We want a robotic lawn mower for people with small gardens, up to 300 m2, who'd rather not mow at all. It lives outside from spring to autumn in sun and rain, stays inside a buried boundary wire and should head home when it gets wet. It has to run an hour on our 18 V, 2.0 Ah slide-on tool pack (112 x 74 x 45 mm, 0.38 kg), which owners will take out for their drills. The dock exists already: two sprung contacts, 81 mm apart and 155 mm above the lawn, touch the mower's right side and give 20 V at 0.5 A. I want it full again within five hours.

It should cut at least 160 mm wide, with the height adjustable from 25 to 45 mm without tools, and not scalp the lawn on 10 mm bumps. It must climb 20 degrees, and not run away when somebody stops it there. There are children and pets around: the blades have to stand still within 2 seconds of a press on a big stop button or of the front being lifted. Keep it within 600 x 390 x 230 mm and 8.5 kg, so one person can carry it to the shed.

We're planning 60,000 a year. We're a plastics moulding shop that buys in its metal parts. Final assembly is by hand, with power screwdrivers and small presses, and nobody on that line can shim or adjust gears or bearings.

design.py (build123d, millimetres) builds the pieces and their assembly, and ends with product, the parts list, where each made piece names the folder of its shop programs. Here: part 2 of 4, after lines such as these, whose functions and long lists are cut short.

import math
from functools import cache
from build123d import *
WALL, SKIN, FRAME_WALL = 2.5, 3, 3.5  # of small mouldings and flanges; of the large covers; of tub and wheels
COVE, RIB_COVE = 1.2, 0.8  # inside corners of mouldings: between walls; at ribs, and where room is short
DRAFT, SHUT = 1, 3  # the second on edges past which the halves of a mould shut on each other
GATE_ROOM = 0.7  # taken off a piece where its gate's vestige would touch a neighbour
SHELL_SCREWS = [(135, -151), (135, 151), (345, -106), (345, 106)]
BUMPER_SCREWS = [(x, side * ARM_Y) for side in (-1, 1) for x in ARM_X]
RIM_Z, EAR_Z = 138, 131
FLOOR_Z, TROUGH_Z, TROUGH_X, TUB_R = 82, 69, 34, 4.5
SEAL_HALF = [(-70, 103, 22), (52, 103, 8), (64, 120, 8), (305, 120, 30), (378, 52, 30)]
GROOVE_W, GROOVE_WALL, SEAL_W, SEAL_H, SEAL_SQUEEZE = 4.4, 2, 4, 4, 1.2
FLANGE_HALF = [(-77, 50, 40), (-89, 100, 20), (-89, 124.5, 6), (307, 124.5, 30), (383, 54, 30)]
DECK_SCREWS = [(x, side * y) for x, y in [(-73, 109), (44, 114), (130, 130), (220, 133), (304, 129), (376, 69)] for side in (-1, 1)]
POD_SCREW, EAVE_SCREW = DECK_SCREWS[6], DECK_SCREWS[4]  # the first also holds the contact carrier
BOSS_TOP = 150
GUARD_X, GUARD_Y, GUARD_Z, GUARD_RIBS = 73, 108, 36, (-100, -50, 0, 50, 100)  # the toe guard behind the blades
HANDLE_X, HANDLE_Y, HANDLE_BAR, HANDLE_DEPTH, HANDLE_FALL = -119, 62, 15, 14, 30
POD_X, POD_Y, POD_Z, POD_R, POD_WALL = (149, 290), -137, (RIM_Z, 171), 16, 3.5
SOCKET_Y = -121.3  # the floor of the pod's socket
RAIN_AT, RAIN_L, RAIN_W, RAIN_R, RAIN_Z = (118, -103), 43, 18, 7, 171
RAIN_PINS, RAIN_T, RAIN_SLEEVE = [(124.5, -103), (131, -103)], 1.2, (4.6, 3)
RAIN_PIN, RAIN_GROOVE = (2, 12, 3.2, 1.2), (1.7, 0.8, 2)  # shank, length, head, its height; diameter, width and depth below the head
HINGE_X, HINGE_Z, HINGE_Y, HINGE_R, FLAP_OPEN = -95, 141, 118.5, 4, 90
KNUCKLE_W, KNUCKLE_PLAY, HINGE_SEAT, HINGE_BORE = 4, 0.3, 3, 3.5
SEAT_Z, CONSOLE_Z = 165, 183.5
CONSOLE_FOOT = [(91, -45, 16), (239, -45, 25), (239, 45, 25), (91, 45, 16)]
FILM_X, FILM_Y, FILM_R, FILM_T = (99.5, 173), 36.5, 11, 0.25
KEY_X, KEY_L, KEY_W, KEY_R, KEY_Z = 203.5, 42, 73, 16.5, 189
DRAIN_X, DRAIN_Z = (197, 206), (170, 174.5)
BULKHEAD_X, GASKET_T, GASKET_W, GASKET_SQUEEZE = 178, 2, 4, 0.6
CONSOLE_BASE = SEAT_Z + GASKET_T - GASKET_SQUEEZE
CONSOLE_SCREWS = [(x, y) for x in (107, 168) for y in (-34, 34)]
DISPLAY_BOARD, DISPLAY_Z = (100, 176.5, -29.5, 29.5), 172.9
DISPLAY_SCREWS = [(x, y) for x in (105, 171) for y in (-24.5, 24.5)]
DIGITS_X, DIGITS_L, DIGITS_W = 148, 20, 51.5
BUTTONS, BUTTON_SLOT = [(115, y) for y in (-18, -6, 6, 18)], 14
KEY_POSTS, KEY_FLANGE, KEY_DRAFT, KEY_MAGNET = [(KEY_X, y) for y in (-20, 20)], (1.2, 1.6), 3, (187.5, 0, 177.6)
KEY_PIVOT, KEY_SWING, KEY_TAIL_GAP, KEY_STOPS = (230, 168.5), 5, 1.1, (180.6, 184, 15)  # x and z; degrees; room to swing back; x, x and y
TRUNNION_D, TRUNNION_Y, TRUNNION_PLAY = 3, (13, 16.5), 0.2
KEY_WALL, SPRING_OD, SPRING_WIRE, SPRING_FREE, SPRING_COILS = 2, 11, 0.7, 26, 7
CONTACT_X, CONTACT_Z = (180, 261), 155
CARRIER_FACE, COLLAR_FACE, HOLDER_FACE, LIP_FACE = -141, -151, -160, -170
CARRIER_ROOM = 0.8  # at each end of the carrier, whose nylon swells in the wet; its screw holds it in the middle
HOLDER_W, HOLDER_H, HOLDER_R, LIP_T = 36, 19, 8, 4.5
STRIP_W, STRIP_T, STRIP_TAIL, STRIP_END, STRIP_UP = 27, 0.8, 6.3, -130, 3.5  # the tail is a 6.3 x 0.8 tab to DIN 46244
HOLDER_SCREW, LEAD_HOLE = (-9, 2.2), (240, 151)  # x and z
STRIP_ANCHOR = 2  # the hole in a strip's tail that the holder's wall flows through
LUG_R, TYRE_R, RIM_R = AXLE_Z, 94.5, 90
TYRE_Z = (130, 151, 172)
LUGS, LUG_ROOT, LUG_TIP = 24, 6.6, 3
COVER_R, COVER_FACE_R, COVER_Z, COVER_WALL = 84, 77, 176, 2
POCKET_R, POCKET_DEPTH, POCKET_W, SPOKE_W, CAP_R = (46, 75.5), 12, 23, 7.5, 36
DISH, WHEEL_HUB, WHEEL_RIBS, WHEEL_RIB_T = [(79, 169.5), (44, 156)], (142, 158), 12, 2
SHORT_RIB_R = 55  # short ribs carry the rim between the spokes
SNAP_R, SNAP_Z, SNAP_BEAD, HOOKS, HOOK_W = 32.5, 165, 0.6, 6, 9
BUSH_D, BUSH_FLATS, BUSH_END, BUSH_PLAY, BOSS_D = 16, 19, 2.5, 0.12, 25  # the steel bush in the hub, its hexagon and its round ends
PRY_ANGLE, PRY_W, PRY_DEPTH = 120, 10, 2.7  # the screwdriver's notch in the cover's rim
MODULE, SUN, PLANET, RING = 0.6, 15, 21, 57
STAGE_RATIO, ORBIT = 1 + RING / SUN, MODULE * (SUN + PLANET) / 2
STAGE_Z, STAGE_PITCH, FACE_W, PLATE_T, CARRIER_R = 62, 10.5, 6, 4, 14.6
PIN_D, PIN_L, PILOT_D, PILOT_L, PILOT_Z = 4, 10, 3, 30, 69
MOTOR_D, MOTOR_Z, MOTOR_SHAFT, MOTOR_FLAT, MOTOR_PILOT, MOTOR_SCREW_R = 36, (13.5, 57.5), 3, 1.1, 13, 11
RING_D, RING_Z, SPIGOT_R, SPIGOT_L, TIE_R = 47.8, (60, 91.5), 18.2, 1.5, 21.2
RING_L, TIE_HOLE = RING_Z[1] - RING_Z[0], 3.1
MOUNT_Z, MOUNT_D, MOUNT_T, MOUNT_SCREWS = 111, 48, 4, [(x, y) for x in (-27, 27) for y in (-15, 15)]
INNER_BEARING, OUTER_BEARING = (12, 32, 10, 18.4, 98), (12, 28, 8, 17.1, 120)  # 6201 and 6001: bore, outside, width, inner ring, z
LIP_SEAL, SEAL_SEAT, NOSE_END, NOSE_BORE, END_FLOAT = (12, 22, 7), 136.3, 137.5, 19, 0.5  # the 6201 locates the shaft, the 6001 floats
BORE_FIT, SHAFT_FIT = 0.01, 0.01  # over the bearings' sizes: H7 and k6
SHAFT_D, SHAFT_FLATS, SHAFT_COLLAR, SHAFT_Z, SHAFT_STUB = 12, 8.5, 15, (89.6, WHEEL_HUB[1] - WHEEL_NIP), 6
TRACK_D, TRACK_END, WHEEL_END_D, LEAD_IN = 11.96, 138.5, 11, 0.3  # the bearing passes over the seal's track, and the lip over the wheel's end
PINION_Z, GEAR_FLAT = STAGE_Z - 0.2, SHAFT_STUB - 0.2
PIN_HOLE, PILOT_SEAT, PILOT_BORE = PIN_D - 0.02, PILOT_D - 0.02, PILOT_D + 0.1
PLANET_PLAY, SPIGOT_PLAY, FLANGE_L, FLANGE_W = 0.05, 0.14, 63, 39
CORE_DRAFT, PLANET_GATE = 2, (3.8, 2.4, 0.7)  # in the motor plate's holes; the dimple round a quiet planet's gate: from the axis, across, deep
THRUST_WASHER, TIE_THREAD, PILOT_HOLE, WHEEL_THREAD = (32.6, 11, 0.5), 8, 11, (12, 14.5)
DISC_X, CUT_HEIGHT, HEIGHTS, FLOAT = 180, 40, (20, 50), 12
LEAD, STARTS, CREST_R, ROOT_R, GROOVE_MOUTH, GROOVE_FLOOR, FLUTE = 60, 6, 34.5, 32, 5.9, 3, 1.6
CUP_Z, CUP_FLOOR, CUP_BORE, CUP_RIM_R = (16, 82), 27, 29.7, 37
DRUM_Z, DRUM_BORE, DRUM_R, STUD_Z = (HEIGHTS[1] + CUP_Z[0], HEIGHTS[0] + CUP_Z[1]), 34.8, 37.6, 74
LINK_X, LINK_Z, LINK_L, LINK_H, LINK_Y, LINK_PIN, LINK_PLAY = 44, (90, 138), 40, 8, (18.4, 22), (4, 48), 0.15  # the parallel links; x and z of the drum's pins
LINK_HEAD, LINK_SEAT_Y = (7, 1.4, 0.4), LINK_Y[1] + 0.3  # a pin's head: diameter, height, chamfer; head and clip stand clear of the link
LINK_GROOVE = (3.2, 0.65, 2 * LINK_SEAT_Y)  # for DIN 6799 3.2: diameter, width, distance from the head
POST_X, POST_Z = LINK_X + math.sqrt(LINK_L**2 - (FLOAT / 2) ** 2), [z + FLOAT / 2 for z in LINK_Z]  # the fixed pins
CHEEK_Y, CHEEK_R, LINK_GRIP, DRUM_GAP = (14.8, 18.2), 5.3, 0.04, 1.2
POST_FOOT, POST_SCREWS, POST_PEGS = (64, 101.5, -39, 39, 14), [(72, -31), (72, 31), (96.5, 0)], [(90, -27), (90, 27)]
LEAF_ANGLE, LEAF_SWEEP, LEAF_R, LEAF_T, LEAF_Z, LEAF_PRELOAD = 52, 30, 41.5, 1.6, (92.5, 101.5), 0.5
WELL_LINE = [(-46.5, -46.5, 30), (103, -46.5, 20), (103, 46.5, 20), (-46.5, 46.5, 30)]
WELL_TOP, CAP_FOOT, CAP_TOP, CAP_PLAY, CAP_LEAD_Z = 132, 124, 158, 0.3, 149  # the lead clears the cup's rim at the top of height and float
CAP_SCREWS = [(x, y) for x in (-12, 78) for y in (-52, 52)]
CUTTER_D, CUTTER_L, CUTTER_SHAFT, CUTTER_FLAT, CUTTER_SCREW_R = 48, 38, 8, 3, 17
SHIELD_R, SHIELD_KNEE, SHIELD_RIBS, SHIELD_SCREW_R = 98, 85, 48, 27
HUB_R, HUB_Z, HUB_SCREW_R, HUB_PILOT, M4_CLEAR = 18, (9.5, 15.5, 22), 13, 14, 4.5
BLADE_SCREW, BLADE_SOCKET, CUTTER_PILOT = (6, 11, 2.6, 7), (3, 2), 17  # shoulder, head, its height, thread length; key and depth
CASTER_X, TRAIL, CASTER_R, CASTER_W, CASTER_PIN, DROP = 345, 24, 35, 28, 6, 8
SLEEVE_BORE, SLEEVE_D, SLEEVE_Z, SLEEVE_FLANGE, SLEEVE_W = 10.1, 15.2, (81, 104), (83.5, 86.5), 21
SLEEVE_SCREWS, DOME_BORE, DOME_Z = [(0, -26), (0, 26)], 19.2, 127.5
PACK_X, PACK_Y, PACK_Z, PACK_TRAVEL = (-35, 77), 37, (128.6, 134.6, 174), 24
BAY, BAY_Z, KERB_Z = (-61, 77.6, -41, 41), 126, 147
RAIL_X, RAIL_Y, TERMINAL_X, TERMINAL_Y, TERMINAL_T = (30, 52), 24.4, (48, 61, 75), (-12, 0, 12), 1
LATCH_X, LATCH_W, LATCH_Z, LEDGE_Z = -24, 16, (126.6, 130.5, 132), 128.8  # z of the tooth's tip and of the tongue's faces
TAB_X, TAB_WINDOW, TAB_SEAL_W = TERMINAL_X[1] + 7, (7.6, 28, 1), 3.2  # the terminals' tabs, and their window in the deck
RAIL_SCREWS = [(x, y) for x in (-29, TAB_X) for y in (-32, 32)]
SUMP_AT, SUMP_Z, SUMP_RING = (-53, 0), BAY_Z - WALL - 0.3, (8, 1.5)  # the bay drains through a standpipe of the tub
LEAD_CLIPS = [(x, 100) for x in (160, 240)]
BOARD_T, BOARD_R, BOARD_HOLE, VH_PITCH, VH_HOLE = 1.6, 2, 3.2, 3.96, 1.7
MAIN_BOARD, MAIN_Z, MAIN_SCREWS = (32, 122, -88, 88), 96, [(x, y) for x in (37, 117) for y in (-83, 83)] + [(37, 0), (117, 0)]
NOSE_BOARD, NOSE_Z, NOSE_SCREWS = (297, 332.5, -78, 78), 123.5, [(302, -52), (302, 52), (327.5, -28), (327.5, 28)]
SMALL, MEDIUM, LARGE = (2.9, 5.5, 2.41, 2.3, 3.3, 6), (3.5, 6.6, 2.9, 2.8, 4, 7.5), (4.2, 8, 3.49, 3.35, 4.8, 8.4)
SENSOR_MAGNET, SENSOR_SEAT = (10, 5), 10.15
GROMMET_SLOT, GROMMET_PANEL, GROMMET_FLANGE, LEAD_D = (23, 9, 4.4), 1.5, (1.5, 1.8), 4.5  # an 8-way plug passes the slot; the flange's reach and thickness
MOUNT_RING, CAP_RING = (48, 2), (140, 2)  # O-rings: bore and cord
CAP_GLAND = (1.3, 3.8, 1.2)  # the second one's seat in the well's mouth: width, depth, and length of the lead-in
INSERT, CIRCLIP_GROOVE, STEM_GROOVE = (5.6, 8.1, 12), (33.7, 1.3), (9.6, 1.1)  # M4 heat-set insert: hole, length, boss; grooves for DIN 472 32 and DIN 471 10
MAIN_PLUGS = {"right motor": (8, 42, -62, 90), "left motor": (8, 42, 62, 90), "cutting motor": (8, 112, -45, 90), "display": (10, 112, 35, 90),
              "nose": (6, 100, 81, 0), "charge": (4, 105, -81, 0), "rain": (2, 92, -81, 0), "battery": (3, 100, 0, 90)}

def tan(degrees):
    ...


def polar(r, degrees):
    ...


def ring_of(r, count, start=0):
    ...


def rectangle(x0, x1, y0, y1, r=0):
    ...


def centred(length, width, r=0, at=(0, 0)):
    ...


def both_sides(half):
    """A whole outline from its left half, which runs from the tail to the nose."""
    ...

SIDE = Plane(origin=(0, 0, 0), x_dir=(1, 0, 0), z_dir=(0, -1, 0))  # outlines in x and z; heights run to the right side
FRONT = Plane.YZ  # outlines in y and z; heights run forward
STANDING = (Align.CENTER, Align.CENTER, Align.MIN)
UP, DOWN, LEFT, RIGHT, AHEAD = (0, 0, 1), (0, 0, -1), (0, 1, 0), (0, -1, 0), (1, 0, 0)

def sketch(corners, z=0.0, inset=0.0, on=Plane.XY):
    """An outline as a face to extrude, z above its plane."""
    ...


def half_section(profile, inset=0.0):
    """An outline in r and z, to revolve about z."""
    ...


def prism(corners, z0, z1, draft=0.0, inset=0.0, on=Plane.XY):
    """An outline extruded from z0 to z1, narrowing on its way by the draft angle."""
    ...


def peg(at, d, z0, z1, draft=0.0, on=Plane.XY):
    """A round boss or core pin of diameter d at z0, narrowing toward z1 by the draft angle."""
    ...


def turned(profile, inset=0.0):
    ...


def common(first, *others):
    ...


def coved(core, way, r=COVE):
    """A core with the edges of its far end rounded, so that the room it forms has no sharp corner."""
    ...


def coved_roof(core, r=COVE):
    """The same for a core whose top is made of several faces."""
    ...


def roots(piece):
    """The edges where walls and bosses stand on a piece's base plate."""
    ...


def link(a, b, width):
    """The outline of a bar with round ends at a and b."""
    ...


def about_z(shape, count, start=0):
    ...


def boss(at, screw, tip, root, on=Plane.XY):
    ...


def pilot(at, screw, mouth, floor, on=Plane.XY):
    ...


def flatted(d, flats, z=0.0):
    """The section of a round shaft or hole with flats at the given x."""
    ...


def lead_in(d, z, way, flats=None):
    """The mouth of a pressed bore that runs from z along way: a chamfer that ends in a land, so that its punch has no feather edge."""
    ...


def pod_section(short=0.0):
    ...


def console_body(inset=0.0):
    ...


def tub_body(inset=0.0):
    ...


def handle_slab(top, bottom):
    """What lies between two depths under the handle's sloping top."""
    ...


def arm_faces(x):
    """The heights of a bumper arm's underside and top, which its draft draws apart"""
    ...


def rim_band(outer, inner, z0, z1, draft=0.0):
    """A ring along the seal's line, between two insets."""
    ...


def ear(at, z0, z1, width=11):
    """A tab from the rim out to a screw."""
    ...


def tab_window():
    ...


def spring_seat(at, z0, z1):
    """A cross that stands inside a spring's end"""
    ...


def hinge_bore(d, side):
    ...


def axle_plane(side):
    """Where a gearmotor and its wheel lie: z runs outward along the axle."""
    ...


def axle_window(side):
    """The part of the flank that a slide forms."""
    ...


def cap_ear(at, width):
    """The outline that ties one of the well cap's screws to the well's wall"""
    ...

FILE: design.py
def make_tub():
    floor, well_floor, flange, tower = FLOOR_Z + FRAME_WALL, FLOOR_Z + WALL, (EAR_Z, EAR_Z + WALL), (CASTER_X, 0)
    well, cap_posts, post_screws, post_pegs = ([(DISC_X + x, *rest) for x, *rest in spots] for spots in (WELL_LINE, CAP_SCREWS, POST_SCREWS, POST_PEGS))
    board_posts = [(at, MAIN_Z) for at in MAIN_SCREWS] + [(at, NOSE_Z) for at in NOSE_SCREWS]
    with BuildPart() as tub:
        extrude(sketch(both_sides(FLANGE_HALF), EAR_Z), WALL)
        add([ear(at, *flange) for at in DECK_SCREWS + SHELL_SCREWS[2:] if at[0] > 100] + [ear(at, *flange, 13.4) for at in SHELL_SCREWS[:2]])
        add(tub_body())
        fillet(tub.edges(Select.NEW), COVE)
        add([axle_window(side).cut(tub_body()) for side in (-1, 1)], mode=Mode.SUBTRACT)
        add([rim_band(-GROOVE_W / 2 - GROOVE_WALL, -GROOVE_W / 2, flange[1], RIM_Z, DRAFT), rim_band(GROOVE_W / 2, 8, flange[1], RIM_Z, DRAFT)])
        for x, y in SHELL_SCREWS[:2]:
            gusset = prism([(y * 0.76, EAR_Z + 1), (y, EAR_Z + 1), (y * 0.76, EAR_Z - 24)], x - 20, x + 20, on=FRONT)
            add(common(gusset, prism(centred(1.8, 330, at=(x + 5.5, 0)), EAR_Z + 1, EAR_Z - 25, 0.5)))
        # carrying handle, a channel that is open below
        grip = rectangle(HANDLE_X, -20, -HANDLE_Y, HANDLE_Y, 24)
        band = prism(grip, EAR_Z + 4, 85, DRAFT).cut(prism(grip, EAR_Z + 4, 85, -DRAFT, HANDLE_BAR))
        hollow = prism(grip, EAR_Z + 4, 85, -0.5, WALL + 0.6).cut(prism(grip, EAR_Z + 4, 85, 0.5, HANDLE_BAR - WALL - 0.6))
        add(common(band, handle_slab(0, HANDLE_DEPTH)).cut(*[coved_roof(room, RIB_COVE) for room in common(hollow, handle_slab(WALL, 30)).solids()]))
        for side in (-1, 1):
            # the flap's stop, and its hinge lugs on ribs that bear against the deck
            add(prism(rectangle(HINGE_X + HINGE_R, -77, side * HINGE_Y - 7, side * HINGE_Y + 7), *flange))
            back, front, top = HINGE_X - 4.5, HINGE_X + 4.5, HINGE_Z + HINGE_R + 0.5
            lug = [(back, EAR_Z), (-77.8, EAR_Z), (-78, RIM_Z), (front + 0.2, RIM_Z), (front, top, 4.2), (back + 0.2, top, 4.2)]
            for y in (side * HINGE_Y + way * (KNUCKLE_W + KNUCKLE_PLAY) for way in (-1, 1)):
                add(common(prism(lug, -130, 130, on=SIDE), prism(centred(60, KNUCKLE_W, at=(HINGE_X, y)), EAR_Z, top + 1, 0.6)))
            add(hinge_bore(HINGE_SEAT, side), mode=Mode.SUBTRACT)
            # collar and bosses for a gearmotor
            on, root = axle_plane(side), SEAL_HALF[0][1] - 4
            add(peg((0, 0), MOUNT_D + 7.2, MOUNT_Z, root, -0.6, on))
            fillet(tub.edges(Select.NEW), RIB_COVE)
            add([boss(at, MEDIUM, MOUNT_Z, root, on) for at in MOUNT_SCREWS])
            add([peg((0, 0), MOUNT_D + 0.3, root - 4, MOUNT_Z + 1, -0.5, on), peg((0, 0), MOUNT_D + 4.8, MOUNT_Z - MOUNT_RING[1] + 0.45, MOUNT_Z + 1, on=on),
                 *[pilot(at, MEDIUM, MOUNT_Z, root + 1, on) for at in MOUNT_SCREWS]], mode=Mode.SUBTRACT)
        add(tub_body(FRAME_WALL), mode=Mode.SUBTRACT)
        # the cutting unit's well; the drum hangs free in its floor, and two pegs place the link post
        add(prism(well, WELL_TOP, floor - 1, -0.5, -2.8))
        fillet(tub.edges(Select.NEW), COVE)
        add([prism(cap_ear(at, MEDIUM[5]), WELL_TOP, floor - 1, -0.6) for at in cap_posts])
        width, depth, lead = CAP_GLAND
        add([prism(well, WELL_TOP - depth, WELL_TOP, -0.5, -width), prism(well, WELL_TOP, WELL_TOP - 2 * lead, 20, -width - lead * tan(20))], mode=Mode.SUBTRACT)
        add([coved(prism(well, WELL_TOP, well_floor, 0.5), DOWN, RIB_COVE),
             peg((DISC_X, 0), 2 * (DRUM_R + DRUM_GAP), FLOOR_Z - 1, floor + 1),
             *[peg(at, MEDIUM[4], FLOOR_Z - 1, floor + 1) for at in post_screws]], mode=Mode.SUBTRACT)
        add([peg(at, 2.9, well_floor, well_floor + 2, 5) for at in post_pegs])
        # the toe guard shuts the way to the blades from behind; its ribs are skids when the mower backs
        add(prism(centred(WALL, 2 * GUARD_Y, at=(GUARD_X, 0)), FLOOR_Z + 1, GUARD_Z, 0.5))
        fillet(tub.edges(Select.NEW), COVE)
        skid = prism([(GUARD_X, FLOOR_Z + 1), (GUARD_X - 20, FLOOR_Z + 1), (GUARD_X - 2, GUARD_Z), (GUARD_X, GUARD_Z)], -120, 120, on=SIDE)
        add([common(skid, prism(centred(60, 2.2, at=(GUARD_X, y)), FLOOR_Z + 1, GUARD_Z, 0.5)) for y in GUARD_RIBS])
        # the caster's dome is shut above: its sleeve goes in from below
        flat, sleeve_screws = SLEEVE_FLANGE[1], [(CASTER_X + x, y) for x, y in SLEEVE_SCREWS]
        add([prism(link(*sleeve_screws, SLEEVE_W + 0.6), floor - 1, flat + WALL, DRAFT, -WALL), peg(tower, DOME_BORE + 4, flat, DOME_Z + 2, 0.5)])
        add([peg(at, MEDIUM[5] + 0.3, flat, flat + 13, 0.6) for at in sleeve_screws])
        gusset = common(prism([(10, floor - 1), (28, floor - 1), (10, SLEEVE_Z[1])], -2, 2, on=SIDE), prism(centred(60, 1.8), floor - 1, SLEEVE_Z[1], 0.5))
        add([Pos(*tower) * r for r in about_z(gusset, 4, 45)])
        add([prism(link(*sleeve_screws, SLEEVE_W + 0.6), flat, FLOOR_Z - 1, -DRAFT), coved(peg(tower, DOME_BORE, flat, DOME_Z, 0.5), UP),
             *[pilot(at, MEDIUM, flat, flat + 11) for at in sleeve_screws]], mode=Mode.SUBTRACT)
        # the standpipe that drains the battery bay, and forks that hold the nose board's lead
        bore, cord = SUMP_RING
        add(common(peg(SUMP_AT, bore + 6, SUMP_Z, TROUGH_Z, -0.6), tub_body(FRAME_WALL / 2)))
        fillet(tub.edges(Select.NEW), COVE)
        add([peg(SUMP_AT, bore + 1.6 * cord, SUMP_Z, SUMP_Z - cord - 0.4), peg(SUMP_AT, bore + 0.4, SUMP_Z - 1, TROUGH_Z, -0.6)], mode=Mode.SUBTRACT)
        add([prism(centred(8, 1.8, at=(x, y + way * (LEAD_D + 1.6) / 2)), floor - 1, floor + 12, 0.5) for x, y in LEAD_CLIPS for way in (-1, 1)])
        # posts for the boards; tall ones are cored from below
        add([common(boss(at, SMALL, z, TROUGH_Z), tub_body(FRAME_WALL / 2)) for at, z in board_posts])
        fillet(tub.edges(Select.NEW), RIB_COVE)
        add([pilot(at, SMALL, z, z - 10) for at, z in board_posts] + [peg(at, 3.2, z - 12, TROUGH_Z, -0.6) for at, z in board_posts], mode=Mode.SUBTRACT)
        add([pilot(at, MEDIUM, WELL_TOP, WELL_TOP - 12) for at in cap_posts] + [peg(at, 5.2, FLOOR_Z - 1, WELL_TOP - 14, 0.6) for at in cap_posts],
            mode=Mode.SUBTRACT)
        add([peg(at, MEDIUM[5] + 0.3, arm_faces(at[0])[1], FLOOR_Z + 13, 0.6) for at in BUMPER_SCREWS])
        fillet(tub.edges(Select.NEW).group_by(Axis.Z)[-1], RIB_COVE)
        add([pilot(at, MEDIUM, FLOOR_Z - 1, FLOOR_Z + 11) for at in BUMPER_SCREWS], mode=Mode.SUBTRACT)
        # holes for the deck's and the shell's screws
        for screws, screw in ((DECK_SCREWS, MEDIUM), (SHELL_SCREWS, LARGE)):
            with Locations(*[(*at, EAR_Z + WALL / 2) for at in screws]):
                Cylinder(screw[4] / 2, 2 * WALL, mode=Mode.SUBTRACT)
    return tub.part


def make_rim_seal():  # bought sponge cord
    with BuildPart() as seal:
        extrude(sketch(both_sides(SEAL_HALF), EAR_Z + WALL, -SEAL_W / 2), SEAL_H)
        extrude(sketch(both_sides(SEAL_HALF), EAR_Z + WALL, SEAL_W / 2), SEAL_H, mode=Mode.SUBTRACT)
    return seal.part


# Console
def key_outline(tail=0.0):
    return rectangle(KEY_X - KEY_L / 2 - tail, KEY_X + KEY_L / 2, -KEY_W / 2, KEY_W / 2, KEY_R)


def film_outline():
    return rectangle(*FILM_X, -FILM_Y, FILM_Y, FILM_R)


def drain(side):
    return prism(rectangle(*DRAIN_X, *DRAIN_Z, 0.8), -side * 38, -side * 80, -0.6, on=SIDE)


def make_console():
    roof, board_top = CONSOLE_Z - WALL, DISPLAY_Z + BOARD_T
    with BuildPart() as console:
        add(console_body())
        fillet(console.edges().group_by(Axis.Z)[-1], 2)
        add(prism(CONSOLE_FOOT, SEAT_Z - 1, CONSOLE_Z + 1, DRAFT, 0.6), mode=Mode.INTERSECT)  # a land round the foot
        # a bulkhead parts two rooms, and keeps the wet key from the board
        rooms = console_body(WALL).cut(prism(centred(1.5, 100, at=(BULKHEAD_X, 0)), SEAT_Z - WALL, CONSOLE_Z, -0.5))
        add([coved(room, UP, RIB_COVE) for room in rooms.solids()], mode=Mode.SUBTRACT)
        split(bisect_by=Plane.XY.offset(CONSOLE_BASE))
        add([boss(at, SMALL, SEAT_Z, roof + 1) for at in CONSOLE_SCREWS] + [boss(at, SMALL, board_top, roof + 1) for at in DISPLAY_SCREWS])
        add([pilot(at, SMALL, SEAT_Z, roof) for at in CONSOLE_SCREWS] + [pilot(at, SMALL, board_top, roof + 0.6) for at in DISPLAY_SCREWS], mode=Mode.SUBTRACT)
        for y in (-sum(TRUNNION_Y) / 2, sum(TRUNNION_Y) / 2):  # two ribs keep the key's trunnions in their cradles
            rib = prism(centred(10, 1.4, at=(KEY_PIVOT[0] + 3.5, y)), KEY_PIVOT[1] + TRUNNION_D / 2 + TRUNNION_PLAY, CONSOLE_Z, -0.5)
            add(common(rib, console_body(WALL / 2)))
        # the film's recess, and the openings for key, digits and buttons
        extrude(sketch(film_outline(), CONSOLE_Z - FILM_T, -0.2), 1.5, mode=Mode.SUBTRACT)
        extrude(sketch(key_outline(KEY_TAIL_GAP), roof - 1, -0.3), WALL + 2, mode=Mode.SUBTRACT)
        with BuildSketch(Plane.XY.offset(roof - 0.5)):
            with Locations((DIGITS_X, 0)):
                RectangleRounded(DIGITS_L, DIGITS_W, 1)
            with Locations((BUTTONS[0][0], 0)):  # one wide slot lets the film give under a finger
                SlotCenterToCenter(BUTTONS[-1][1] - BUTTONS[0][1], BUTTON_SLOT, 90)
        extrude(amount=WALL + 0.5, mode=Mode.SUBTRACT)
        add([drain(-1), drain(1)], mode=Mode.SUBTRACT)
    return console.part


def make_keypad_film():
    with BuildPart() as film:
        with BuildSketch():
            RectangleRounded(FILM_X[1] - FILM_X[0], 2 * FILM_Y, FILM_R)
        extrude(amount=FILM_T)
    return film.part


def gasket_outline():
    return [CONSOLE_FOOT[0], (BULKHEAD_X + GASKET_W / 2, CONSOLE_FOOT[0][1], 5), (BULKHEAD_X + GASKET_W / 2, CONSOLE_FOOT[3][1], 5), CONSOLE_FOOT[3]]


def make_terminal_gasket():
    with BuildPart() as gasket:
        extrude(sketch(tab_window(), inset=-TAB_SEAL_W), GASKET_T)
        extrude(sketch(tab_window()), GASKET_T, mode=Mode.SUBTRACT)
    return gasket.part


def make_console_gasket():
    with BuildPart() as gasket:
        extrude(sketch(gasket_outline()), GASKET_T)
        extrude(sketch(gasket_outline(), inset=GASKET_W), GASKET_T, mode=Mode.SUBTRACT)
    return gasket.part


def key_tongue(side_view):
    """It is as wide as the trunnions' shoulders at their axis, and widens toward the key."""
    z, y = KEY_PIVOT[1], TRUNNION_Y[0]
    return common(prism(side_view, -20, 20, on=SIDE), prism(rectangle(KEY_X, 300, -y, y), z - 1, CONSOLE_Z, -SHUT, tan(SHUT)))


def make_stop_key():
    """It swings on two trunnions ahead of its face, so that a press anywhere sinks the magnet at its tail by 3.7; the switches open within 2.2."""
    rim, under, foot = CONSOLE_Z - WALL, KEY_Z - KEY_WALL, KEY_MAGNET[2] - SENSOR_MAGNET[0] / 2
    with BuildPart() as key:
        add(prism(key_outline(), rim, KEY_Z, KEY_DRAFT))
        chamfer(key.edges().group_by(Axis.Z)[-1], 1.2)
        extrude(sketch(key_outline(KEY_TAIL_GAP), rim, -KEY_FLANGE[0]), -KEY_FLANGE[1])  # the flange that keeps it under the console
        chamfer(key.faces().filter_by(Plane.XY).sort_by(Axis.Z)[1].outer_wire().edges(), 0.3)  # clears the console's cove
        add(coved(prism(key_outline(), rim - 2, under, KEY_DRAFT, KEY_WALL - 0.2), UP, KEY_WALL / 2), mode=Mode.SUBTRACT)
        (x, z), front, root = KEY_PIVOT, KEY_X + KEY_L / 2, rim - KEY_FLANGE[1]  # the tongue that reaches down to the trunnions
        add(key_tongue([(front - 1.5, root), (front + KEY_FLANGE[0], root), (x + 1.2, z + 0.8), (x - 1.2, z - 0.3)]))
        add(peg(KEY_PIVOT, TRUNNION_D, -TRUNNION_Y[1], TRUNNION_Y[1], on=SIDE))
        # spring seats, and the pocket in which the magnet stands on edge, facing the Hall switches
        add([rib for at in KEY_POSTS for rib in spring_seat(at, under + 0.5, under - 4)])
        pocket = centred(SENSOR_MAGNET[1] + 0.15, SENSOR_SEAT, at=KEY_MAGNET)
        add(prism(pocket, foot, under + 0.5, -0.6, -1.1))
        add([prism(pocket, foot + SENSOR_MAGNET[0], foot, -0.6), prism(pocket, foot, under, 0.6, 0.6)], mode=Mode.SUBTRACT)
    return key.part


def make_key_spring():
    with BuildPart() as spring:
        with BuildSketch():
            Circle(SPRING_OD / 2)
            Circle(SPRING_OD / 2 - SPRING_WIRE, mode=Mode.SUBTRACT)
        extrude(amount=KEY_Z - KEY_WALL - SEAT_Z)
    return spring.part


# Rain sensor
def rain_pins():
    return [Pos(*at, RAIN_Z) * make_rain_pin() for at in RAIN_PINS]


def make_rain_cap():
    pins = rain_pins()
    with BuildPart() as cap:
        extrude(sketch(centred(RAIN_L - GATE_ROOM, RAIN_W, RAIN_R, RAIN_AT), RAIN_Z, 0.15), -RAIN_T)
        with BuildSketch(Plane.XY.offset(RAIN_Z - RAIN_T)):  # sleeves that grip the pins
            with Locations(*RAIN_PINS):
                Circle(RAIN_SLEEVE[0] / 2)
        extrude(amount=-RAIN_SLEEVE[1])
        add(pins, mode=Mode.SUBTRACT)
    return cap.part


def rain_pin_profile():
    d, length, head, height = RAIN_PIN
    return [(0, -length), (d / 2 - 0.3, -length), (d / 2, -length + 0.6), (d / 2, 0),
            (head / 2, 0), (head / 2, height - 0.5), (head / 2 - 0.5, height), (0, height)]


def make_rain_pin():
    with BuildPart() as pin:
        with BuildSketch(Plane.XZ):
            Polygon(*rain_pin_profile(), align=None)
            with Locations((RAIN_GROOVE[0] / 2, -RAIN_GROOVE[2] - RAIN_GROOVE[1])):  # the cap's plastic keys into it
                Rectangle(1, RAIN_GROOVE[1], align=Align.MIN, mode=Mode.SUBTRACT)
        revolve(axis=Axis.Z)
    return pin.part


# Charging contacts. A holder and its strip are drawn about their own x and z.
def holder_outline(x=0, z=0):
    return centred(HOLDER_W, HOLDER_H, HOLDER_R, (x, z))


def tail_slot(x=0, z=0, play=0.0):
    return centred(STRIP_TAIL + play, STRIP_T + play, at=(x, z - LIP_T / 2 - STRIP_T / 2))


def carrier_pins():
    """The pilot hole of the carrier's screw, and a slot that keeps the wall in front of it even"""
    return [pilot(POD_SCREW, MEDIUM, RIM_Z, BOSS_TOP + 1), prism(centred(4.6, 2.1, 0.5, (POD_SCREW[0], CARRIER_FACE + WALL + 0.9)), RIM_Z, BOSS_TOP + 1, 0.6)]


def make_contact_carrier():
    back = -CARRIER_FACE - WALL
    with BuildPart() as carrier:
        add(prism(pod_section(CARRIER_ROOM), -CARRIER_FACE, -SOCKET_Y, DRAFT, POD_WALL + 0.05, SIDE))
        fillet(carrier.edges().group_by(Axis.Y)[-1], 1)  # clears the socket's cove
        add(prism(pod_section(CARRIER_ROOM), back, SEAL_HALF[3][1], -0.5, POD_WALL + WALL, SIDE), mode=Mode.SUBTRACT)
        add(prism(rectangle(POD_SCREW[0] - 3.7, POD_SCREW[0] + 3.7, RIM_Z + POD_WALL + 1, BOSS_TOP, 1), back + 1, -POD_SCREW[1] - 3.6, 0.6, on=SIDE))
        add(carrier_pins(), mode=Mode.SUBTRACT)
        for x in CONTACT_X:
            collar = prism(holder_outline(x, CONTACT_Z), back + 1, -COLLAR_FACE, 5, -3.2, SIDE)
            groove = centred(4, 1.4, at=(x, CONTACT_Z - HOLDER_H / 2))  # drains the collar, and clears the holder's gate
            add(collar.cut(*[prism(room, -CARRIER_FACE, -COLLAR_FACE, -0.5, -0.15, SIDE) for room in (holder_outline(x, CONTACT_Z), groove)]))
            add([prism(tail_slot(x, CONTACT_Z, 0.6), back - 1, back + 4, on=SIDE),
                 peg((x + HOLDER_SCREW[0], CONTACT_Z + HOLDER_SCREW[1]), SMALL[4], back - 1, back + 4, on=SIDE)], mode=Mode.SUBTRACT)
    return carrier.part


def make_contact_holder():
    strip = make_charging_strip()
    with BuildPart() as holder:
        add(prism(holder_outline(), -CARRIER_FACE, -HOLDER_FACE, DRAFT, on=SIDE))
        chamfer(holder.edges().group_by(Axis.Y)[0], 1.2)
        lip = prism([(-HOLDER_W / 2 + 1, -HOLDER_FACE - 1), (HOLDER_W / 2 - 1, -HOLDER_FACE - 1), (HOLDER_W / 2 - 1.2, -LIP_FACE, 3),
                     (1.2 - HOLDER_W / 2, -LIP_FACE, 3)], -5, 5, on=Plane.XY.rotated((0, 0, 180)))
        add(common(lip, prism([(HOLDER_FACE + 1, -LIP_T / 2), (LIP_FACE - 1, -LIP_T / 2 + 0.12),
                               (LIP_FACE - 1, LIP_T / 2 - 1), (HOLDER_FACE + 1, LIP_T / 2)], -30, 30, on=FRONT)))
        add(prism(rectangle(-STRIP_W / 2, STRIP_W / 2, LIP_FACE, HOLDER_FACE), -LIP_T / 2, 0))  # the lip lies on the strip
        add(prism(holder_outline(), -CARRIER_FACE, -HOLDER_FACE - WALL, DRAFT, 2, SIDE), mode=Mode.SUBTRACT)
        add(boss(HOLDER_SCREW, SMALL, -CARRIER_FACE, -HOLDER_FACE - 1, SIDE))
        add([pilot(HOLDER_SCREW, SMALL, -CARRIER_FACE, -HOLDER_FACE - WALL, SIDE), strip], mode=Mode.SUBTRACT)
    return holder.part


def make_charging_strip():
    z, bend = -LIP_T / 2 - STRIP_T, LIP_FACE + STRIP_T
    with BuildPart() as strip:
        with BuildSketch(Plane.XY.offset(z)):
            Polygon((-STRIP_W / 2, bend), (STRIP_W / 2, bend), (STRIP_W / 2, HOLDER_FACE), (STRIP_TAIL / 2, HOLDER_FACE), (STRIP_TAIL / 2, STRIP_END),
                    (-STRIP_TAIL / 2, STRIP_END), (-STRIP_TAIL / 2, HOLDER_FACE), (-STRIP_W / 2, HOLDER_FACE), align=None)
            with Locations((0, HOLDER_FACE + WALL / 2)):
                Circle(STRIP_ANCHOR / 2, mode=Mode.SUBTRACT)
        extrude(amount=STRIP_T)
        tip = [(bend + 0.1, z), (LIP_FACE - STRIP_T, z, 2 * STRIP_T), (LIP_FACE - STRIP_T, z + STRIP_T + STRIP_UP),
               (LIP_FACE, z + STRIP_T + STRIP_UP), (LIP_FACE, z + STRIP_T, STRIP_T), (bend + 0.1, z + STRIP_T)]
        extrude(sketch(tip, on=FRONT), STRIP_W / 2, both=True)
    return strip.part


# Battery holder
def terminal_outline():
    (tip, _, end), z, left, right = TERMINAL_X, BAY_Z + 2, TAB_X - STRIP_TAIL / 2, TAB_X + STRIP_TAIL / 2
    return [(tip, z + 0.7), (tip + 2, z), (left, z), (left, BAY_Z - 11, 1), (right, BAY_Z - 11, 1), (right, z),
            (end - 2, z), (end - 2, z + 5, 1), (tip + 2, z + 5), (tip, z + 3.5)]


def terminal_places():
    return [Pos(0, y + TERMINAL_T / 2, 0) * Rot(90, 0, 0) for y in TERMINAL_Y]


def make_battery_terminal():
    with BuildPart() as terminal:
        extrude(sketch(terminal_outline()), TERMINAL_T)
    return terminal.part


def rail_block(side):
    """A rail and the room under it, whose sides lean."""
    return prism(rectangle(*RAIL_X, side * (RAIL_Y - 3.8), side * (RAIL_Y + 1)), PACK_Z[1], BAY_Z - 1, -SHUT, WALL * tan(SHUT))


def make_battery_holder():
    base, top, blades = BAY_Z + 2, PACK_Z[1], [place * make_battery_terminal() for place in terminal_places()]
    with BuildPart() as holder:
        extrude(sketch(rectangle(PACK_X[0], TERMINAL_X[2] + 1, -PACK_Y, PACK_Y, 5), BAY_Z), base - BAY_Z)
        add([prism(rectangle(*TERMINAL_X[1:], y - 2.5, y + 2.5), base, top - 0.4, DRAFT) for y in TERMINAL_Y])
        add(prism(rectangle(TERMINAL_X[2] - 1.8, TERMINAL_X[2], 5 - PACK_Y, PACK_Y - 5), base, top - 0.4, DRAFT))  # keeps the base down on its gasket
        add([prism(rectangle(-12, RAIL_X[1] + 2, side * RAIL_Y, side * (RAIL_Y + WALL)), base, top, DRAFT) for side in (-1, 1)])
        fillet(roots(holder), RIB_COVE)
        extrude(sketch(rectangle(LATCH_X, TERMINAL_X[0] - 1, -RAIL_Y, RAIL_Y, 1), BAY_Z), base + 1 - BAY_Z, mode=Mode.SUBTRACT)  # the pack's latch drops in here
        add(prism([(LATCH_X - 8, base), (LATCH_X, base), (LATCH_X, LEDGE_Z), (LATCH_X - 2, LEDGE_Z)], -LATCH_W / 2 - 1, LATCH_W / 2 + 1, on=SIDE))
        for side in (-1, 1):
            # a rail with a ramp at its mouth
            rail = [(RAIL_X[0], top), (RAIL_X[0], top - WALL + 0.8), (RAIL_X[0] + 2, top - WALL), (RAIL_X[1], top - WALL), (RAIL_X[1], top)]
            add(common(prism(rail, -30, 30, on=SIDE), rail_block(side)))
            extrude(sketch(rectangle(RAIL_X[0], RAIL_X[1] + 2, side * (RAIL_Y - 6), side * RAIL_Y), BAY_Z), base + 1 - BAY_Z, mode=Mode.SUBTRACT)
        add(blades, mode=Mode.SUBTRACT)
        with Locations(*[(*at, base) for at in RAIL_SCREWS]):
            Hole(SMALL[4] / 2)
    return holder.part


def bare_board(size, screws, heavy_pins=()):
    with BuildPart() as board:
        with BuildSketch():
            with Locations(((size[0] + size[1]) / 2, (size[2] + size[3]) / 2)):
                RectangleRounded(size[1] - size[0], size[3] - size[2], BOARD_R)
            with Locations(*screws):
                Circle(BOARD_HOLE / 2, mode=Mode.SUBTRACT)
            for at in heavy_pins:
                with Locations(at):
                    Circle(VH_HOLE / 2, mode=Mode.SUBTRACT)
        extrude(amount=BOARD_T)
    return board.part


def make_main_board():
    _, x, y, _ = MAIN_PLUGS["battery"]
    return bare_board(MAIN_BOARD, MAIN_SCREWS, [(x, y + k * VH_PITCH) for k in (-1, 0, 1)])


def make_display_board():
    return bare_board(DISPLAY_BOARD, DISPLAY_SCREWS)


def make_nose_board():
    return bare_board(NOSE_BOARD, NOSE_SCREWS)


# Drive wheel
def wheel_body(inset=0.0):
    (r0, z0), (r1, z1) = DISH
    shoulder = inset + COVE
    return turned([(-inset, TYRE_Z[0] - 2 * inset), (RIM_R, TYRE_Z[0] - 2 * inset), (RIM_R - 0.6, z0, shoulder), (r0, z0, 6), (r1, z1, 10), (-inset, z1)], inset)


def hook_width():
    """A hook and its window taper alike."""
    low = DISH[1][1] - 5
    return prism(centred(14, HOOK_W, at=(SNAP_R, 0)), low, SNAP_Z + 5, SHUT, -(SNAP_Z - low) * tan(SHUT) / 2)


def hook_windows():
    """The core reaches through the dish to form the underside of each barb, a ramp of 45 degrees that lets the cover go when it is prised."""
    low, shoulder = DISH[1][1] - 5, SNAP_Z + 0.4
    ring = turned([(SNAP_R - 0.2, low), (SNAP_R + 3.3, low), (SNAP_R + 2.4, shoulder + 0.9), (SNAP_R + 0.9, shoulder + 0.9), (SNAP_R - 0.05, shoulder - 0.05)])
    return about_z(common(ring, hook_width()), HOOKS)

def wheel_bore(z=0.0):
    return flatted(WHEEL_END_D + BUSH_PLAY, (-(SHAFT_FLATS + BUSH_PLAY) / 2, (SHAFT_FLATS + BUSH_PLAY) / 2), z)


def bush_outline():
    return ring_of(BUSH_FLATS / math.sqrt(3), 6, 30)


def bush_body():
    z0, z1 = WHEEL_HUB
    return peg((0, 0), BUSH_D, z0, z1).fuse(prism(bush_outline(), z0 + BUSH_END, z1 - BUSH_END))


def make_wheel_bush():
    """The screw clamps it on the shaft's shoulders, steel on steel. It takes the torque from the flats, and hands it to the wheel on its hexagon"""
    with BuildPart() as bush:
        add(bush_body())
        extrude(wheel_bore(WHEEL_HUB[0]), WHEEL_HUB[1] - WHEEL_HUB[0], mode=Mode.SUBTRACT)
    return bush.part


def make_wheel():
    shoulder, floor = SNAP_Z + 0.4, DISH[1][1]
    with BuildPart() as wheel:
        add(wheel_body())
        add(wheel_body(FRAME_WALL), mode=Mode.SUBTRACT)
        add(peg((0, 0), BOSS_D, *WHEEL_HUB, -0.5))
        fillet(wheel.edges(Select.NEW), COVE)
        rib = prism([(7, WHEEL_HUB[0] + 3), (RIM_R - 1, TYRE_Z[0] + 3), (RIM_R - 1, TYRE_Z[2]), (7, TYRE_Z[2])], -2, 2, on=SIDE)
        rib = common(rib, prism(centred(200, WHEEL_RIB_T), TYRE_Z[0], TYRE_Z[2], -0.5), wheel_body(FRAME_WALL / 2))
        short_rib = common(rib, prism(centred(2 * (RIM_R - SHORT_RIB_R), 10, at=(RIM_R, 0)), TYRE_Z[0], TYRE_Z[2], -3))
        add(about_z(rib, WHEEL_RIBS, 15) + about_z(short_rib, WHEEL_RIBS))
        fillet(wheel.edges(Select.NEW), RIB_COVE)
        hook = turned([(SNAP_R - 1.7, floor - 1), (SNAP_R, floor - 1), (SNAP_R, shoulder), (SNAP_R + SNAP_BEAD + 0.1, shoulder),
                       (SNAP_R + SNAP_BEAD + 0.1, shoulder + 1.2), (SNAP_R - 0.4, shoulder + 3.6), (SNAP_R - 1.5, shoulder + 3.6)])
        add(about_z(common(hook, hook_width()), HOOKS))  # the cover snaps over these
        add([*hook_windows(), bush_body()], mode=Mode.SUBTRACT)
    return wheel.part


def make_tyre():
    inner, middle, outer = TYRE_Z
    lug = [(TYRE_R - 2, -LUG_ROOT / 2 - 0.4), (LUG_R, -LUG_TIP / 2, 0.8), (LUG_R, LUG_TIP / 2, 0.8), (TYRE_R - 2, LUG_ROOT / 2 + 0.4)]
    with BuildPart() as tyre:
        revolve(half_section([(RIM_R - 3, inner), (TYRE_R - 0.3, inner), (TYRE_R, middle), (TYRE_R - 0.3, outer),
                              (COVER_R + 0.3, outer), (COVER_R + 0.3, DISH[0][1] - 1), (RIM_R - 3, DISH[0][1] - 1)]), Axis.Z)
        add(about_z(prism(lug, middle, outer, 0.6), LUGS) + about_z(prism(lug, middle, inner, 0.6), LUGS, 180 / LUGS))
        add(wheel_body(), mode=Mode.SUBTRACT)
    return tyre.part


def cover_body(inset=0.0):
    base, deep = DISH[0][1], COVER_Z - POCKET_DEPTH
    under = [(-inset, 150), (COVER_R, 150), (COVER_R, base - 0.1)] if inset else [(0, deep - 4), (DISH[1][0], deep - 4), (COVER_R - 3, base), (COVER_R, base)]
    face = turned([*under, (COVER_R - 0.1, TYRE_Z[2] + 0.3), (COVER_FACE_R + 2, COVER_Z, 6),
                   (CAP_R + 1, COVER_Z), (CAP_R - 2, COVER_Z - 1.5), (-inset, COVER_Z - 1)], inset)
    hollow = turned([(POCKET_R[0] - 1, COVER_Z + 3), (POCKET_R[0] + 1.5, deep, 1), (POCKET_R[1], COVER_Z - 1), (POCKET_R[1] + 1, COVER_Z + 3)], -inset)
    spokes = [prism([(y - SPOKE_W / 2 - 1.2, deep - 6), (y + SPOKE_W / 2 + 1.2, deep - 6), (y + SPOKE_W / 2 - 0.4, COVER_Z + 8),
                     (y - SPOKE_W / 2 + 0.4, COVER_Z + 8)], 30, 90, inset=inset, on=FRONT)
              for y in (-(POCKET_W + SPOKE_W) / 2, (POCKET_W + SPOKE_W) / 2)]
    return face.cut(hollow.cut(*[s for spoke in spokes for s in about_z(spoke, 3)]))


def pry_notch():
    return prism(centred(2 * PRY_DEPTH, PRY_W, at=(COVER_R, 0)), DISH[0][1], COVER_Z, -2).rotate(Axis.Z, PRY_ANGLE)


def make_wheel_cover():
    top = COVER_Z - 2.5
    with BuildPart() as cover:
        add(cover_body())
        add(cover_body(COVER_WALL), mode=Mode.SUBTRACT)
        add([pry_notch(), prism(centred(2 * GATE_ROOM, 40, at=(COVER_R, 0)), DISH[0][1], COVER_Z, -2)], mode=Mode.SUBTRACT)  # and a flat for the gate
        r = SNAP_R + SNAP_BEAD + 0.2
        revolve(half_section([(r - 0.03, top), (r + 0.05, SNAP_Z + 0.6 + SNAP_BEAD), (SNAP_R + 0.1, SNAP_Z + 0.45),
                              (SNAP_R + 0.1, SNAP_Z - 0.2), (r + 0.3, SNAP_Z - 3), (r + 1.3, SNAP_Z - 3), (r + 1.5, top)]), Axis.Z)
    return cover.part


# Wheel gearmotor
def gear(teeth, z0=0.0, tip=1.0, root=1.25, thinner=0.04):
    """Involute teeth of 20 degrees, one of them along x; tip and root in modules."""
    pitch = MODULE * teeth / 2
    base, outer, inner = pitch * math.cos(math.radians(20)), pitch + tip * MODULE, pitch - root * MODULE

    def half_width(r):
        angle = math.acos(min(base / r, 1))
        return math.degrees(math.pi / (2 * teeth) - thinner / (2 * pitch) + tan(20) - math.radians(20) - math.tan(angle) + angle)

    start, edges = max(base, inner), []
    for k in range(teeth):
        a, step = 360 * k / teeth, 360 / teeth
        up, down = ([(*polar(r, a + hand * half_width(r)), z0) for r in (start, (start + outer) / 2, outer)] for hand in (-1, 1))
        feet = [(*polar(inner, b), z0) for b in (a - half_width(start), a + half_width(start), a + step - half_width(start))]
        edges += [Edge.make_three_point_arc(*up), Edge.make_line(up[2], down[2]), Edge.make_three_point_arc(*down[::-1]), Edge.make_line(feet[1], feet[2])]
        edges += [Edge.make_line(feet[0], up[0]), Edge.make_line(down[0], feet[1])] if start > inner else []
    return Face(Wire(edges))


def ring_teeth():
    return gear(RING, tip=1.25, root=0.7, thinner=-0.05)


def make_ring_gear(holes=True):
    """One ring for all three stages. It is centred on the housing's spigot and centres the motor plate; the tie screws in its holes key it."""
    with BuildPart() as ring:
        Cylinder(RING_D / 2, RING_L, align=STANDING)
        extrude(ring_teeth(), RING_L, mode=Mode.SUBTRACT)
        with Locations((0, 0, 0), (0, 0, RING_L)):
            Cylinder(SPIGOT_R, 2 * (SPIGOT_L + 0.2), mode=Mode.SUBTRACT)
        if holes:
            with PolarLocations(TIE_R, 4, 45):
                Hole(TIE_HOLE / 2)
    return ring.part


def make_planet(stock=0.0):
    with BuildPart() as planet:
        extrude(gear(PLANET), FACE_W)
        Hole((PIN_D + PLANET_PLAY) / 2 - stock)
        add([lead_in(PIN_D + PLANET_PLAY, z, way) for z, way in ((0, 1), (FACE_W, -1))], mode=Mode.SUBTRACT)
    return planet.part


def make_quiet_planet():
    with BuildPart() as planet:
        extrude(gear(PLANET, thinner=0.08), FACE_W)
        Hole((PIN_D + 0.15) / 2)
        add(peg((0, 0), PIN_D + 0.15 + 2 * LEAD_IN, FACE_W, FACE_W - 1, 45), mode=Mode.SUBTRACT)
        r, d, depth = PLANET_GATE  # the gate's vestige stays below the face that runs on the carrier
        add(peg((0, r), d, FACE_W, FACE_W - depth, 10), mode=Mode.SUBTRACT)
    return planet.part


def pinion_bore():
    return flatted(MOTOR_SHAFT + 0.04, (-MOTOR_SHAFT, MOTOR_FLAT + 0.02))


def make_pinion():
    with BuildPart() as pinion:
        extrude(gear(SUN), FACE_W + 0.4)
        extrude(pinion_bore(), FACE_W + 0.4, mode=Mode.SUBTRACT)
        add(lead_in(MOTOR_SHAFT + 0.04, 0, 1), mode=Mode.SUBTRACT)
    return pinion.part


def pin_mouths():
    """The pins go in through these countersinks, and are pressed to height against an anvil."""
    return [peg(at, PIN_HOLE + 2 * LEAD_IN, 0, 1, 45) for at in ring_of(ORBIT, 3)]


def make_sun_carrier():
    """The carrier of one stage, with the sun of the next."""
    with BuildPart() as carrier:
        with BuildSketch():
            Circle(CARRIER_R)
            with PolarLocations(ORBIT, 3):
                Circle(PIN_HOLE / 2, mode=Mode.SUBTRACT)
        extrude(amount=PLATE_T)
        extrude(gear(SUN, PLATE_T), STAGE_PITCH - PLATE_T - 0.1)
        Hole(PILOT_BORE / 2)
        add(pin_mouths(), mode=Mode.SUBTRACT)
    return carrier.part


def carrier_bore():
    return flatted(SHAFT_D + 0.1, (-SHAFT_FLATS / 2 - 0.05, SHAFT_FLATS / 2 + 0.05))


def carrier_mouth():
    return lead_in(SHAFT_D + 0.1, SHAFT_STUB, -1, (-SHAFT_FLATS / 2 - 0.05, SHAFT_FLATS / 2 + 0.05))


def make_output_carrier():
    with BuildPart() as carrier:
        with BuildSketch():
            Circle(CARRIER_R)
            with PolarLocations(ORBIT, 3):
                Circle(PIN_HOLE / 2, mode=Mode.SUBTRACT)
        extrude(amount=SHAFT_STUB)
        extrude(carrier_bore(), SHAFT_STUB, mode=Mode.SUBTRACT)
        add([carrier_mouth(), *pin_mouths()], mode=Mode.SUBTRACT)
    return carrier.part


def make_thrust_washer():
    with BuildPart() as washer:
        with BuildSketch():
            Circle(THRUST_WASHER[0] / 2)
            Circle(THRUST_WASHER[1] / 2, mode=Mode.SUBTRACT)
        extrude(amount=THRUST_WASHER[2])
    return washer.part


def make_motor_plate():
    back, shoulder, face = MOTOR_Z[1], RING_Z[0], RING_Z[0] + SPIGOT_L
    rim, spigot, seat, bore = MOUNT_D - 0.1, 2 * SPIGOT_R - 0.12, MOTOR_PILOT + 0.06, MOTOR_PILOT - 2
    with BuildPart() as plate:
        add([peg((0, 0), rim, shoulder, back, DRAFT), peg((0, 0), spigot, shoulder, face, DRAFT)])
        chamfer(plate.edges().group_by(Axis.Z)[-1], LEAD_IN)
        add([peg((0, 0), seat, back + 2.2, back, -CORE_DRAFT), peg((0, 0), bore, face, back, -CORE_DRAFT)], mode=Mode.SUBTRACT)
        add(about_z(prism(link((TIE_R, 0), (TIE_R + 4, 0), TIE_HOLE), shoulder, back, -CORE_DRAFT), 4, 45), mode=Mode.SUBTRACT)
        for at in ring_of(MOTOR_SCREW_R, 2):  # countersunk for ISO 10642 M3
            add([peg(at, 3.4, shoulder, back, -CORE_DRAFT), peg(at, 6.9, face, face - 2, 45)], mode=Mode.SUBTRACT)
    return plate.part


def spigot_profiles():
    """r and z of the spigots in the ring gear and in the tub, each with its lead-in."""
    small, large, mouth = SPIGOT_R - SPIGOT_PLAY / 2, MOUNT_D / 2, RING_Z[1] - SPIGOT_L
    return [(small - 0.4, mouth), (small, mouth + 0.4), (small, RING_Z[1])], [(large - 0.3, MOUNT_Z - 2.5), (large, MOUNT_Z - 2.2), (large, MOUNT_Z)]


def housing_casting(stock=0.0):
    """The bearing housing's outside. With stock, as it leaves the die."""
    flange, foot = MOUNT_Z + MOUNT_T, RING_Z[1] - stock
    plate = [prism(centred(FLANGE_L, FLANGE_W, 4.5), MOUNT_Z - stock, flange, 3), peg((0, 0), MOUNT_D + 8, MOUNT_Z - stock, flange, 3)]
    spigots = [[(p[2][0] + 0.8 * stock, p[0][1]), (p[2][0] + stock, p[2][1])] if stock else p for p in spigot_profiles()]
    body = [peg((0, 0), 39.4, MOUNT_Z, foot, 1.5), *[turned([(0, p[0][1]), *p, (0, p[-1][1])]) for p in spigots]]
    lobes = about_z(prism(link((TIE_R - 3, 0), (TIE_R - 0.3, 0), 6), MOUNT_Z - 2, foot, DRAFT), 4, 45)
    nose = turned([(0, flange - 1), (20.5, flange - 1), (20.5, flange), (18.2, flange, 1.5),
                   (17.6, OUTER_BEARING[4] + 10, 2), (14.6, OUTER_BEARING[4] + 12, 1), (14.3, NOSE_END), (0, NOSE_END)])
    return plate[0].fuse(plate[1], *body, *lobes, nose)


def housing_bore():
    """r and z of the turned inside, from the gear end outward."""
    (_, big, wide, _, z0), (_, small, narrow, _, z1) = INNER_BEARING, OUTER_BEARING
    mouth, big, small, shoulder, seal = RING_Z[1] - SPIGOT_L, big + BORE_FIT, small + BORE_FIT, z1 + narrow + END_FLOAT, LIP_SEAL[1] / 2
    return [(big / 2 + 0.5, mouth), (big / 2, mouth + 0.5), (big / 2, z0 + wide), (small / 2 + 0.3, z0 + wide), (small / 2, z0 + wide + 0.3),
            (small / 2, shoulder), (seal + 0.4, shoulder), (seal, shoulder + 1), (seal, SEAL_SEAT), (NOSE_BORE / 2, SEAL_SEAT), (NOSE_BORE / 2, NOSE_END)]


def make_bearing_housing():
    groove, slot = CIRCLIP_GROOVE
    with BuildPart() as housing:
        add(housing_casting())
        revolve(half_section([(0, RING_Z[1] - SPIGOT_L), *housing_bore(), (0, NOSE_END)]), Axis.Z, mode=Mode.SUBTRACT)
        with Locations((0, 0, INNER_BEARING[4] - slot)):
            Cylinder(groove / 2, slot, align=STANDING, mode=Mode.SUBTRACT)
        with Locations(*[(*at, MOUNT_Z) for at in MOUNT_SCREWS]):
            Hole(MEDIUM[4] / 2)
        add([drilled(at, 3, 2.5, RING_Z[1], TIE_THREAD, TIE_THREAD + 2) for at in ring_of(TIE_R, 4, 45)], mode=Mode.SUBTRACT)
    return housing.part


def drilled(at, thread, drill, face, thread_depth, depth, way=1):
    """A blind hole with its thread, ending in the drill's point."""
    steps = [(0, 0), (thread / 2, 0), (thread / 2, thread_depth), (drill / 2, thread_depth), (drill / 2, depth), (0, depth + drill / 2 / tan(70))]
    return Pos(*at) * turned([(r, face + way * z) for k, (r, z) in enumerate(steps) if thread != drill or k not in (2, 3)])


def shaft_profile(stock=0.0):
    (z0, z1), r, collar = SHAFT_Z, (SHAFT_D + SHAFT_FIT) / 2 + stock, (INNER_BEARING[4] + INNER_BEARING[2], OUTER_BEARING[4])
    step, slope, nose = OUTER_BEARING[4] + OUTER_BEARING[2] + 0.3, tan(15), (WHEEL_END_D - SHAFT_FLATS) / 2 + 0.4
    track = [(r, TRACK_END - (r - TRACK_D / 2) / slope)] if stock else [(r, step), (TRACK_D / 2, step), (TRACK_D / 2, TRACK_END)]
    return [(r - stock - 0.5, z0), (r, z0 + 0.5 + stock), (r, collar[0]), (SHAFT_COLLAR / 2, collar[0]), (SHAFT_COLLAR / 2, collar[1]), (r, collar[1]), *track,
            (WHEEL_END_D / 2, TRACK_END + (TRACK_D - WHEEL_END_D) / 2 / slope), (WHEEL_END_D / 2, z1 - nose), (WHEEL_END_D / 2 - nose, z1)]


def make_output_shaft():
    z0, z1 = SHAFT_Z
    with BuildPart() as shaft:
        with BuildSketch(Plane.XZ):
            Polygon((0, z0), *shaft_profile(), (0, z1), align=None)
        revolve(axis=Axis.Z)
        for start, length in ((z0, GEAR_FLAT), (WHEEL_HUB[0], z1 - WHEEL_HUB[0])):  # two flats for the carrier, two for the wheel
            with BuildSketch(Plane.XY.offset(start)):
                Rectangle(2 * SHAFT_D, 2 * SHAFT_D)
                Rectangle(SHAFT_FLATS, 2 * SHAFT_D, mode=Mode.SUBTRACT)
            extrude(amount=length, mode=Mode.SUBTRACT)
        add([drilled((0, 0), PILOT_SEAT, PILOT_SEAT, z0, 0, PILOT_HOLE), drilled((0, 0), 5, 4.2, z1, *WHEEL_THREAD, -1)], mode=Mode.SUBTRACT)
    return shaft.part


# Cutting unit
def groove_angle(z):
    """Where a groove of the cup's thread lies at that height; at each setting a crest lies under the detent leaves."""
    return LEAF_ANGLE + LEAF_SWEEP + 180 / STARTS + (z + CUT_HEIGHT - sum(LEAF_Z) / 2) * 360 / LEAD


def make_motor_cup():
    z0, z1 = CUP_Z
    start, over = z0 - 6, (GROOVE_MOUTH - GROOVE_FLOOR) / (CREST_R - ROOT_R) / 2
    with BuildPart() as cup:
        with Locations((0, 0, z0)):
            Cylinder(CREST_R, z1 - z0, align=STANDING)
        section = [(ROOT_R, -GROOVE_FLOOR / 2), (CREST_R + 1, -GROOVE_MOUTH / 2 - over), (CREST_R + 1, GROOVE_MOUTH / 2 + over), (ROOT_R, GROOVE_FLOOR / 2)]
        path = Wire([Edge.make_helix(LEAD, LEAD / 3, CREST_R)])
        third = Solid.sweep(half_section(section), path, is_frenet=True)
        for k in range(4):
            z = start + k * LEAD / 3
            add(about_z(Pos(0, 0, z) * third, STARTS, groove_angle(z)), mode=Mode.SUBTRACT)
        add(about_z(prism([(CREST_R - FLUTE, 0), (CREST_R + 1, -FLUTE - 1), (CREST_R + 1, FLUTE + 1)], z0 - 1, z1 + 1),
                    STARTS, LEAF_ANGLE + LEAF_SWEEP), mode=Mode.SUBTRACT)
        with Locations((0, 0, z1)):  # the rim that stops it at the lowest setting
            Cylinder(CUP_RIM_R, WALL, align=STANDING)
        below = peg((0, 0), 2 * CUP_BORE, z0, CUP_FLOOR - WALL, DRAFT).cut(  # round the hub's labyrinth collar and the shield's bosses
            peg((0, 0), 21.4, HUB_Z[2] - 3, CUP_FLOOR - 1, -DRAFT), *[boss(at, SMALL, z0, CUP_FLOOR - 1) for at in ring_of(SHIELD_SCREW_R, 3, 60)])
        add([coved(peg((0, 0), 2 * CUP_BORE, z1 + WALL, CUP_FLOOR, 0.5), DOWN), coved(below, UP)], mode=Mode.SUBTRACT)
        add([peg((0, 0), CUTTER_PILOT + 0.1, CUP_FLOOR, HUB_Z[2] - 3, -0.5),
             *[peg(at, M4_CLEAR, CUP_FLOOR - WALL, CUP_FLOOR) for at in ring_of(CUTTER_SCREW_R, 3)],
             *[pilot(at, SMALL, z0, CUP_FLOOR - 2) for at in ring_of(SHIELD_SCREW_R, 3, 60)]], mode=Mode.SUBTRACT)
    return cup.part


def cheeks(side_view, web_x, top):
    """A channel: two cheeks for the links' pins, and the web that ties them."""
    foot = FLOOR_Z + WALL
    block = common(prism(rectangle(0, 110, -CHEEK_Y[1], CHEEK_Y[1]), foot, top, 0.5), prism(side_view, -20, 20, on=SIDE))
    return block.cut(prism(rectangle(0, web_x, -CHEEK_Y[0], CHEEK_Y[0], COVE), foot, top + 1, -0.5))


def pin_bores(x, levels):
    return [peg((x, z), LINK_PIN[0] - LINK_GRIP, -LINK_Y[1], LINK_Y[1], on=SIDE) for z in levels]


def make_float_link():
    """Two of them carry the drum as a parallelogram: it rises level, wherever the ground pushes it. The crossed ribs keep it from twisting."""
    x0, x1, y = CHEEK_R + 2, LINK_L - CHEEK_R - 2, sum(LINK_Y) / 2
    with BuildPart() as arm:
        for side in (-1, 1):
            add(common(prism(link((0, 0), (LINK_L, 0), LINK_H), -30, 30, on=SIDE),
                       prism(rectangle(-LINK_H, LINK_L + LINK_H, side * LINK_Y[0], side * LINK_Y[1]), 0, LINK_H, DRAFT)))
            add(prism(link((x0 + 2, side * y), (x1 - 2, -side * y), 1.8), 0, LINK_H / 2 - 0.5, DRAFT))
        extrude(sketch(rectangle(x0, x1, -y, y)), WALL / 2)
        mirror(about=Plane.XY)
        with Locations(SIDE, SIDE.location * Pos(LINK_L, 0)):
            Hole((LINK_PIN[0] + LINK_PLAY) / 2)
    return arm.part


def link_pin_profile():
    r, length, (head, high, edge) = LINK_PIN[0] / 2, LINK_PIN[1], LINK_HEAD
    return [(0, -length), (r - 0.4, -length), (r, -length + 0.8), (r, 0), (head / 2, 0), (head / 2, high - edge), (head / 2 - edge, high), (0, high)]


def make_link_pin():
    """Tight in the cheeks and free in the link's eyes; its head and an E-clip keep it in"""
    d, width, under_head = LINK_GROOVE
    with BuildPart() as pin:
        with BuildSketch(Plane.XZ):
            Polygon(*link_pin_profile(), align=None)
            with Locations((d / 2, -under_head - width)):
                Rectangle(1, width, align=Align.MIN, mode=Mode.SUBTRACT)
        revolve(axis=Axis.Z)
    return pin.part


def make_link_post():
    foot, top, back, front = FLOOR_Z + WALL, POST_Z[1] + CHEEK_R, POST_X - CHEEK_R, POST_X + CHEEK_R + 2
    with BuildPart() as post:
        add(prism(rectangle(*POST_FOOT), foot, foot + WALL, DRAFT))
        add(cheeks([(back - 0.6, foot), (front + 0.3, foot), (front - 0.3, top), (back, top, 4)], front - 2.8, top))
        add([peg(at, MEDIUM[5], foot, foot + 13, 0.6) for at in POST_SCREWS])
        fillet(roots(post), RIB_COVE)
        add([*[pilot(at, MEDIUM, foot, foot + 11.5) for at in POST_SCREWS], *[peg(at, 3, foot, foot + WALL) for at in POST_PEGS],
             *pin_bores(POST_X, POST_Z)], mode=Mode.SUBTRACT)
    return post.part
